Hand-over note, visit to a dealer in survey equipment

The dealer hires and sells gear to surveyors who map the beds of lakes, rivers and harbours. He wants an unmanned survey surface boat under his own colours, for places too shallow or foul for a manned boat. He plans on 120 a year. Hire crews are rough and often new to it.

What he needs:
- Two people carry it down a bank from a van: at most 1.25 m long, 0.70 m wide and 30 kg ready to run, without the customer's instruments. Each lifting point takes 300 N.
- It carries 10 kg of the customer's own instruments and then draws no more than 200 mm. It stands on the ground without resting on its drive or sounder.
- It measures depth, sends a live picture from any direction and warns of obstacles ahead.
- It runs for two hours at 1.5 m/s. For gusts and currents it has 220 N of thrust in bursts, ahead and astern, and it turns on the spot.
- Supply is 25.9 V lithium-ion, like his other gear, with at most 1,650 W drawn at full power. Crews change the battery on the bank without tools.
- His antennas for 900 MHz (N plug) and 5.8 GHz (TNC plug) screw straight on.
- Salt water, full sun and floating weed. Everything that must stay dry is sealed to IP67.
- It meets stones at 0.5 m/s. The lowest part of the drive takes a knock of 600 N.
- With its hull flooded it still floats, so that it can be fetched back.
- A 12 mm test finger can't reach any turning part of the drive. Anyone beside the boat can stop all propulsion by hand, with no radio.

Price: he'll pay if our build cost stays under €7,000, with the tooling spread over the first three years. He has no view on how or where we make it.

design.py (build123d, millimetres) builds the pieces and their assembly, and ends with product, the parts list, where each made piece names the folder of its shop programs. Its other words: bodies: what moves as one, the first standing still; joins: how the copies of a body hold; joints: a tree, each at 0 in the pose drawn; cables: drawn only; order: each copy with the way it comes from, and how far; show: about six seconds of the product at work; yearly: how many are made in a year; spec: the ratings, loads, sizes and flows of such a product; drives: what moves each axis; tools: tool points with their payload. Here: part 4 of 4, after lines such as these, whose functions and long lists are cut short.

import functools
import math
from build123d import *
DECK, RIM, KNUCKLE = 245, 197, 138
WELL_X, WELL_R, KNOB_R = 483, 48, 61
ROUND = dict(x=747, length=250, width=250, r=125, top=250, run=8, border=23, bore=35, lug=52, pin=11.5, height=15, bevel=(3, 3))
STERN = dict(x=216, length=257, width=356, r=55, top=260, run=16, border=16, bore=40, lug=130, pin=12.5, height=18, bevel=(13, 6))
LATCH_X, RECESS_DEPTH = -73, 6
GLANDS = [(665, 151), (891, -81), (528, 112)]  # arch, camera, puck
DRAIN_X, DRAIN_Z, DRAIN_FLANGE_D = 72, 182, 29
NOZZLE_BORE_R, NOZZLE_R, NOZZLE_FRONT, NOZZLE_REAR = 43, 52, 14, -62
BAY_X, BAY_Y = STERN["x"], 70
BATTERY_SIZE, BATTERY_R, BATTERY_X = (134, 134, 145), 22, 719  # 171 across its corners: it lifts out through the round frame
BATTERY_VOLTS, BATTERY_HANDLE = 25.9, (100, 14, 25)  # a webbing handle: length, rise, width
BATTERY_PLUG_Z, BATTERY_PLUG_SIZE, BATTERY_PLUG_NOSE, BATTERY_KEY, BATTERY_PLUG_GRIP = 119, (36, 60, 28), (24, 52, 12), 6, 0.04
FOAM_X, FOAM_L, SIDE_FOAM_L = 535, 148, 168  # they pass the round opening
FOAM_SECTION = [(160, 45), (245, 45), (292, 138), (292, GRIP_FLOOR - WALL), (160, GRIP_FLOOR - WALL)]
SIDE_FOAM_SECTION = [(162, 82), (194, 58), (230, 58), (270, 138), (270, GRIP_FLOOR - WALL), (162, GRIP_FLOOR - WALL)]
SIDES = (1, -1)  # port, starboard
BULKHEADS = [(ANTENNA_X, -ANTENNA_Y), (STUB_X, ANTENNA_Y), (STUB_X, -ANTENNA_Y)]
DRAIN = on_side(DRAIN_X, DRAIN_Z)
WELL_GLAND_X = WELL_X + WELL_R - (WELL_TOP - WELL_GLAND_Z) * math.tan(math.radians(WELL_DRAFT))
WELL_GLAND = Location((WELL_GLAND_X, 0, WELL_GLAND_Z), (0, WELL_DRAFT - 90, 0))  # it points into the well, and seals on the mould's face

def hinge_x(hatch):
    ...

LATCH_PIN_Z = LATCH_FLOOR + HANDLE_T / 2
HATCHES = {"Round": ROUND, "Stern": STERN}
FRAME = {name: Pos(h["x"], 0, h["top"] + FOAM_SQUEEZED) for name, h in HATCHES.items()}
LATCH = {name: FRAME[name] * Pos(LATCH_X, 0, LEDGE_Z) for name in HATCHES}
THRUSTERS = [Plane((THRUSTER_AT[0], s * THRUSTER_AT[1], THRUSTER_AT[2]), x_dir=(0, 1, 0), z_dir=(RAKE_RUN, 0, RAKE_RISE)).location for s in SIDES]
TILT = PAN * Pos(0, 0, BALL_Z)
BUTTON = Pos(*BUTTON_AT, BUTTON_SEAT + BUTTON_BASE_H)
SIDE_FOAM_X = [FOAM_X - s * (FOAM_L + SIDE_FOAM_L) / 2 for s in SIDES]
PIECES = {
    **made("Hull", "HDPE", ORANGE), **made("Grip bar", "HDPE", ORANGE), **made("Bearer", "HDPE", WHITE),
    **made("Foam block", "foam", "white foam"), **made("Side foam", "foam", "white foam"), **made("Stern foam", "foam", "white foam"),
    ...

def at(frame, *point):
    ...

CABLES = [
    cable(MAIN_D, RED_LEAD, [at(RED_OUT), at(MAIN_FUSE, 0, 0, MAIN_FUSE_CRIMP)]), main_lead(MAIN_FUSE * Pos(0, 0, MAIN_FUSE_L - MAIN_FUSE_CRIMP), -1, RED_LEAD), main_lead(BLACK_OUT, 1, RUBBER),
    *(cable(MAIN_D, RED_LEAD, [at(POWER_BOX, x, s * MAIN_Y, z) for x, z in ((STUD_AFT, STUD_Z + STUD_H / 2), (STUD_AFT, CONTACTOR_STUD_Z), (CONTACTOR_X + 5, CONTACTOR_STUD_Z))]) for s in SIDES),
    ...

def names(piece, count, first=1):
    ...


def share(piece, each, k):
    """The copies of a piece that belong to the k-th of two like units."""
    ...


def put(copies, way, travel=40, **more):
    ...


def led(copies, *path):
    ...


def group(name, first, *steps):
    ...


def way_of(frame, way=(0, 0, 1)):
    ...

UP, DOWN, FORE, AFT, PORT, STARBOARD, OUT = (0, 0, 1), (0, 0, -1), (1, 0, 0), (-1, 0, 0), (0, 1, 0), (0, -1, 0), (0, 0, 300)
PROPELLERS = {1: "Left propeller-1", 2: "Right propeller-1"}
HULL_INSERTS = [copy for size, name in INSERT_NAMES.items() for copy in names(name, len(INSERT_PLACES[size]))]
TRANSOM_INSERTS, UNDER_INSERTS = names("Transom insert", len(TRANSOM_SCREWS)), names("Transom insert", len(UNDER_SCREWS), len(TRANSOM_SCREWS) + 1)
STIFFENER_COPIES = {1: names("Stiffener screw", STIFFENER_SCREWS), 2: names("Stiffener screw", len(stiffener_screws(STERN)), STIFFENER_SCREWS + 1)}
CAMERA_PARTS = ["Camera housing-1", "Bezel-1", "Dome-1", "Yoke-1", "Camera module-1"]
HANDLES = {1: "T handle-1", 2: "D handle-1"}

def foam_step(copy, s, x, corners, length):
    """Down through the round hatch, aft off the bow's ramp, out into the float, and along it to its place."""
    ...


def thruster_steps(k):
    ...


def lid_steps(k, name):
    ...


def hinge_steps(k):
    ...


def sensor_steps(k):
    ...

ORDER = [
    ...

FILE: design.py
    *(foam_step(f"Side foam-{k}", s, SIDE_FOAM_X[0], SIDE_FOAM_SECTION, SIDE_FOAM_L) for k, s in zip((1, 2), SIDES)),
    *(foam_step(f"Foam block-{k}", s, FOAM_X, FOAM_SECTION, FOAM_L) for k, s in zip((1, 2), SIDES)),
    *(foam_step(f"Side foam-{k}", s, SIDE_FOAM_X[1], SIDE_FOAM_SECTION, SIDE_FOAM_L) for k, s in zip((3, 4), SIDES)),
    led("Stern foam-1", (0, 0, 3), (150, 0, 0), OUT), put(names("Bearer", 3), UP, 300),
    put([copy for copy in HULL_INSERTS if copy not in UNDER_INSERTS + TRANSOM_INSERTS], UP), put(UNDER_INSERTS, DOWN), put(TRANSOM_INSERTS, AFT),
    put("Drain washer-1", way_of(DRAIN)), put("Drain socket-1", way_of(DRAIN)), led("Drain nut-1", [20 * v for v in way_of(DRAIN, DOWN)], (BAY_X - DRAIN_X, 0, 0), (0, 170, 0), OUT),
    group("drain", "Drain plug-1", put("Drain seal-1", way_of(DRAIN, DOWN), 20)), put("@drain", way_of(DRAIN)),
    *thruster_steps(1), *thruster_steps(2),
    put([*names("Socket gasket", 4), "Antenna gasket-1", "Button gasket-1", *names("Bulkhead seal", 3), *names("Gland washer", 3)], UP),
    put(["Gland-1", "Gland-2", "Gland-3", "TNC socket-1", "Receiver socket-1", "Vent-1", "N socket-1", *names("Thruster socket", 2), "Service socket-1", "Charge socket-1"], UP),
    put(names("Socket screw", 20), UP),
    *(led(nut, (0, 0, -25), (ROUND["x"] - x, 0, 0), (0, -y, 0), OUT) for nut, (x, y) in zip(names("Deck nut", 3) + names("Gland nut", 3), BULKHEADS + GLANDS)),
    put("Transducer-1", DOWN), put("Transducer holder-1", UP, 180), put(names("Holder screw", 3), UP, 180), put(names("Knob", 2), UP),
    *(led(copy, [20 * v for v in way_of(WELL_GLAND)], OUT) for copy in ("Gland washer-4", "Gland-4")),
    led("Gland nut-4", [20 * v for v in way_of(WELL_GLAND, DOWN)], (ROUND["x"] - WELL_GLAND_X - 25, 0, 0), OUT),
    group("navigation", "Puck drum-1", put("Navigation puck-1", UP), put(names("Puck screw", 2), DOWN, 60)), put("@navigation", UP), put(names("Drum screw", 2), UP, 70),
    group("stop", "Button base-1", put(["Stop switch-1", "Stop button-1"], UP, 60), put("Button nut-1", DOWN, 60)), put("@stop", UP, 50), put(names("Button base screw", 4), UP),
    group("drives", "Power plate-1", put(names("Speed controller", 2), UP), put(names("Controller screw", 4), UP), put(names("Pillar", 4, 5), UP)),
    put("@drives", UP, 160), put(names("Bearer screw", 4), UP, 160),
    group("power", "Power box-1", put(["Contactor-1", "Fuse block-1"], UP, 80), put(names("Power screw", 4), UP, 80)), put("@power", UP, 120), put(names("Box screw", 4, 5), UP, 120),
    group("radios", "Radio tray-1", put(["Echo sounder-1", "Data radio-1", "Video transmitter-1"], UP), put(names("Radio screw", 6), UP), put(names("Pillar", 4), UP)),
    put("@radios", UP, 160), put(names("Bearer screw", 4, 9), UP, 160),
    group("control", "Control box-1", put(["Control board-1", "Autopilot-1"], UP, 60), put(names("Control board screw", 4), UP, 60)),
    put("@control", UP, 120), put(names("Box screw", 4), UP, 120),
    # The leads are connected now, through the stern hatch, before the boxes are shut.
    put(["Control lid-1", "Power lid-1"], UP, 80), put(names("Control lid screw", 8), UP, 80),
    put("Stern gasket-1", UP), put("Stern frame-1", UP), put(names("Stern frame screw", 10), UP), put("Stern seal-1", UP),
    *lid_steps(2, "Stern"), put("@lid 2", UP), *hinge_steps(2),
    *(led(copy, (0, 0, -40), (220, 0, 0), (0, 70, 0), (ROUND["x"] - STERN["x"] - LATCH_X - 220, 0, 0), (0, -70, 0), OUT) for copy in ("Latch cam-2", "Latch nut-2")),
    led("Battery tray-1", (0, 0, 22), (ROUND["x"] - BATTERY_X, 0, 0), OUT), put(names("Bearer screw", 4, 5), UP, 200),
    led("Battery mat-1", (0, 0, 22), (ROUND["x"] - BATTERY_X, 0, 0), OUT), led("Battery-1", (0, 0, 9), (ROUND["x"] - BATTERY_X, 0, 0), OUT),
    {"put": names("Strap", 2), "in_place": "threaded"}, put(names("Buckle", 2), UP),
    led("Main fuse-1", (0, 40, 0), OUT), led("Battery plug-1", (BATTERY_PLUG_NOSE[2] + 1, 0, 0), OUT),
    *lid_steps(1, "Round"),
    group("round hatch", "Round frame-1", put("Round seal-1", UP), put("@lid 1", UP), *hinge_steps(1), put("Latch cam-1", DOWN), put("Latch nut-1", DOWN)),
    put("Round gasket-1", UP), put("@round hatch", UP), put(names("Round frame screw", 10), UP),
    put("Arch-1", UP), put(names("Arch screw", 4), UP), *sensor_steps(1), *sensor_steps(2), {"put": names("Cable tie", 2), "in_place": "tied"},
    group("post", "Post foot-1", put("Post tube-1", UP), put("Post head-1", UP)), put("@post", UP), put(names("Foot screw", 3), UP), {"put": ["Lid strap-1"], "in_place": "tied"},
    put(CAMERA_PARTS, UP), put(names("Housing screw", 3), DOWN, 20),
    put("Lead plug-1", STARBOARD), put(["Power jack-1", "Jack cap-1"], FORE), put("Inline plug-1", STARBOARD),
    put(names("Thruster plug", 2) + names("Socket cap", 2), UP), put(["Antenna ferrule-1", "Grey antenna-1"], UP), put(["TNC plug-1", "White antenna-1"], UP)]

JOINS = [
    *([copy, "Hull-1", "weld"] for copy in names("Grip bar", 2) + names("Bearer", 3)),  # hot-air welds with polyethylene rod
    *([block, "Hull-1", "weld"] for block in [*names("Foam block", 2), *names("Side foam", 4), "Stern foam-1"]),  # polyethylene foam, wedged in and only tacked with hot air
    *([f"Latch bush-{k}", f"{name} stiffener-1", "press"] for k, name in enumerate(HATCHES, 1)),
    ["Post tube-1", "Post foot-1", "weld"], ["Post tube-1", "Post head-1", "weld"],  # TIG
    # Inserts are melted in. They are drawn at the size of their holes; the knurls that hold them are 0.5 larger
    *([copy, "Hull-1", "press"] for copy in HULL_INSERTS),
    *([insert, f"{host}-{k}", "press"] for k in (1, 2) for host, piece, each in (("Sensor collar", "Collar insert", 2), ("Nozzle", "Nozzle insert", 1), ("Spider", "Arm insert", 4))
      for insert in share(piece, each, k)),
    # Grooved pins hold by three raised ridges that aren't drawn
    *([pin, f"{name} frame-1", "press"] for k, name in enumerate(HATCHES, 1) for pin in share("Hinge pin", 2, k)), *([f"Handle pin-{k}", HANDLES[k], "press"] for k in (1, 2)),
    *([f"{name} seal-1", f"{name} frame-1", "press"] for name in HATCHES),  # stretched into their grooves
    *([f"Sensor collar-{k}", f"Ultrasonic head-{k}", "clamp"] for k in (1, 2)),
    ["Lid strap-1", "Post tube-1", "tie"], *([tie, "Arch-1", "tie"] for tie in names("Cable tie", 2)), *([strap, held, "tie"] for strap in names("Strap", 2) for held in ("Battery-1", "Battery tray-1")),
    ["Battery plug-1", "Battery-1", "press"],  # pushed in by hand; its sprung contacts aren't drawn
    ["Autopilot-1", "Control box-1", "glue"],  # on damping foam tape that isn't drawn
    *(join for k in (1, 2) for join in (
        *([ring, f"Bearing tube-{k}", "glue"] for ring in share("Shaft outer ring", 2, k)),  # retaining compound
        [f"Stator-{k}", f"Bearing tube-{k}", "glue"], [f"Magnet ring-{k}", f"Rotor bell-{k}", "glue"], [f"Shaft-{k}", f"Rotor bell-{k}", "press"]))]

SIDE_NAMES = {1: "port propeller", 2: "starboard propeller"}
LID_OPEN, HANDLE_OPEN = {"Round": 82, "Stern": 119}, {"Round": 147, "Stern": 150}  # the round lid opens as far as the camera, the stern lid as far as the grey antenna
BODIES = {"hull": ["Hull-1"], "stop button": ["Stop button-1"],
          **{name: [PROPELLERS[k], *(f"{piece}-{k}" for piece in ("Magnet ring", "Rotor bell", "Shaft", "Stop collar", "Stop collar screw")), *share("Propeller screw", 2, k), *share("Shaft inner ring", 2, k)]
             for k, name in SIDE_NAMES.items()},
          "pan": ["Yoke-1"], "tilt": ["Camera module-1"]}
JOINTS = [*({"name": name, "type": "hinge", "on": "hull", "moves": name, "at": at(THRUSTERS[k - 1]), "axis": way_of(THRUSTERS[k - 1])} for k, name in SIDE_NAMES.items()),
          {"name": "pan", "type": "hinge", "on": "hull", "moves": "pan", "at": at(TILT), "axis": UP, "range": [-180, 180]},
          {"name": "tilt", "type": "hinge", "on": "pan", "moves": "tilt", "at": at(TILT), "axis": STARBOARD, "range": [-10, 80]},
          {"name": "stop button", "type": "slide", "on": "hull", "moves": "stop button", "at": at(BUTTON), "axis": DOWN, "range": [0, 4], "holds_by": ["Stop switch-1", "Stop button-1"]}]
for k, (name, hatch) in enumerate(HATCHES.items(), 1):
    lid, latch, handle = (f"{name.lower()} {part}" for part in ("lid", "latch", "handle"))
    BODIES |= {lid: [f"{name} lid-1", f"{name} stiffener-1", f"Latch bush-{k}", f"Bush seal-{k}", *STIFFENER_COPIES[k]],
               latch: [f"Latch {part}-{k}" for part in ("spindle", "seal", "cam", "nut")], handle: [HANDLES[k], f"Handle pin-{k}"]}
    JOINTS += [{"name": lid, "type": "hinge", "on": "hull", "moves": lid, "at": at(FRAME[name], hinge_x(hatch), 0, hatch["pin"]), "axis": PORT, "range": [0, LID_OPEN[name]],
                "after": {handle: 90, latch: 90}, "holds_by": "hand"},
               # A quarter turn frees the lid; the handle folds into its recess only when the cam is home, and so locks it.
               {"name": latch, "type": "hinge", "on": lid, "moves": latch, "at": at(LATCH[name]), "axis": UP, "after": {handle: 90}, "holds_by": [f"Latch seal-{k}", f"Latch bush-{k}"]},
               {"name": handle, "type": "hinge", "on": latch, "moves": handle, "at": at(LATCH[name], 0, 0, LATCH_PIN_Z), "axis": STARBOARD, "range": [0, HANDLE_OPEN[name]], "holds_by": "hand"}]

product = {
    "name": "Unmanned survey boat",
    "yearly": 120,
    "pieces": PIECES,
    "bodies": BODIES,
    "joins": JOINS,
    "joints": JOINTS,
    "drives": [*({"joint": name, "by": [f"Stator-{k}", f"Magnet ring-{k}"], "rated": 0.6, "peak": 1.1, "speed": 43200, "brake": False} for k, name in SIDE_NAMES.items()),
               {"joint": "pan", "by": ["Camera housing-1", "Yoke-1"], "rated": 0.05, "peak": 0.08, "speed": 60, "brake": False},
               {"joint": "tilt", "by": ["Yoke-1", "Camera module-1"], "rated": 0.03, "peak": 0.04, "speed": 40, "brake": False}],
    "tools": [{"on": "Hull-1", "at": [WELL_X, 0, DECK], "payload_kg": 10}],
    "cables": CABLES,
    "order": ORDER,
    "show": [{"move": {"port propeller": -1080, "starboard propeller": 1080, "pan": -60, "tilt": 50}, "seconds": 1.5, "steady": True},
             {"move": {"port propeller": -1440, "starboard propeller": 2880, "pan": 60, "tilt": -10}, "seconds": 2, "steady": True},
             {"move": {"port propeller": -2880, "starboard propeller": 3240, "pan": 0, "tilt": 30}, "seconds": 1.5, "steady": True},
             {"move": {"port propeller": -2160, "starboard propeller": 2520, "tilt": 0}, "seconds": 1}],
    "spec": {"size": [1100, 600, None], "grams": 22500,
             "volts": BATTERY_VOLTS, "watts": 1650, "ip": 67,
             "loads": [{"on": "Grip bar-1", "newtons": 300, "way": UP}, {"on": "Nozzle-1", "newtons": 110, "way": way_of(THRUSTERS[0])},
                       {"on": "Nozzle-2", "newtons": 600, "way": AFT, "at": at(THRUSTERS[1], 0, 2 - NOZZLE_R, NOZZLE_FRONT)}]},  # a stone met at 0.5 m/s
}
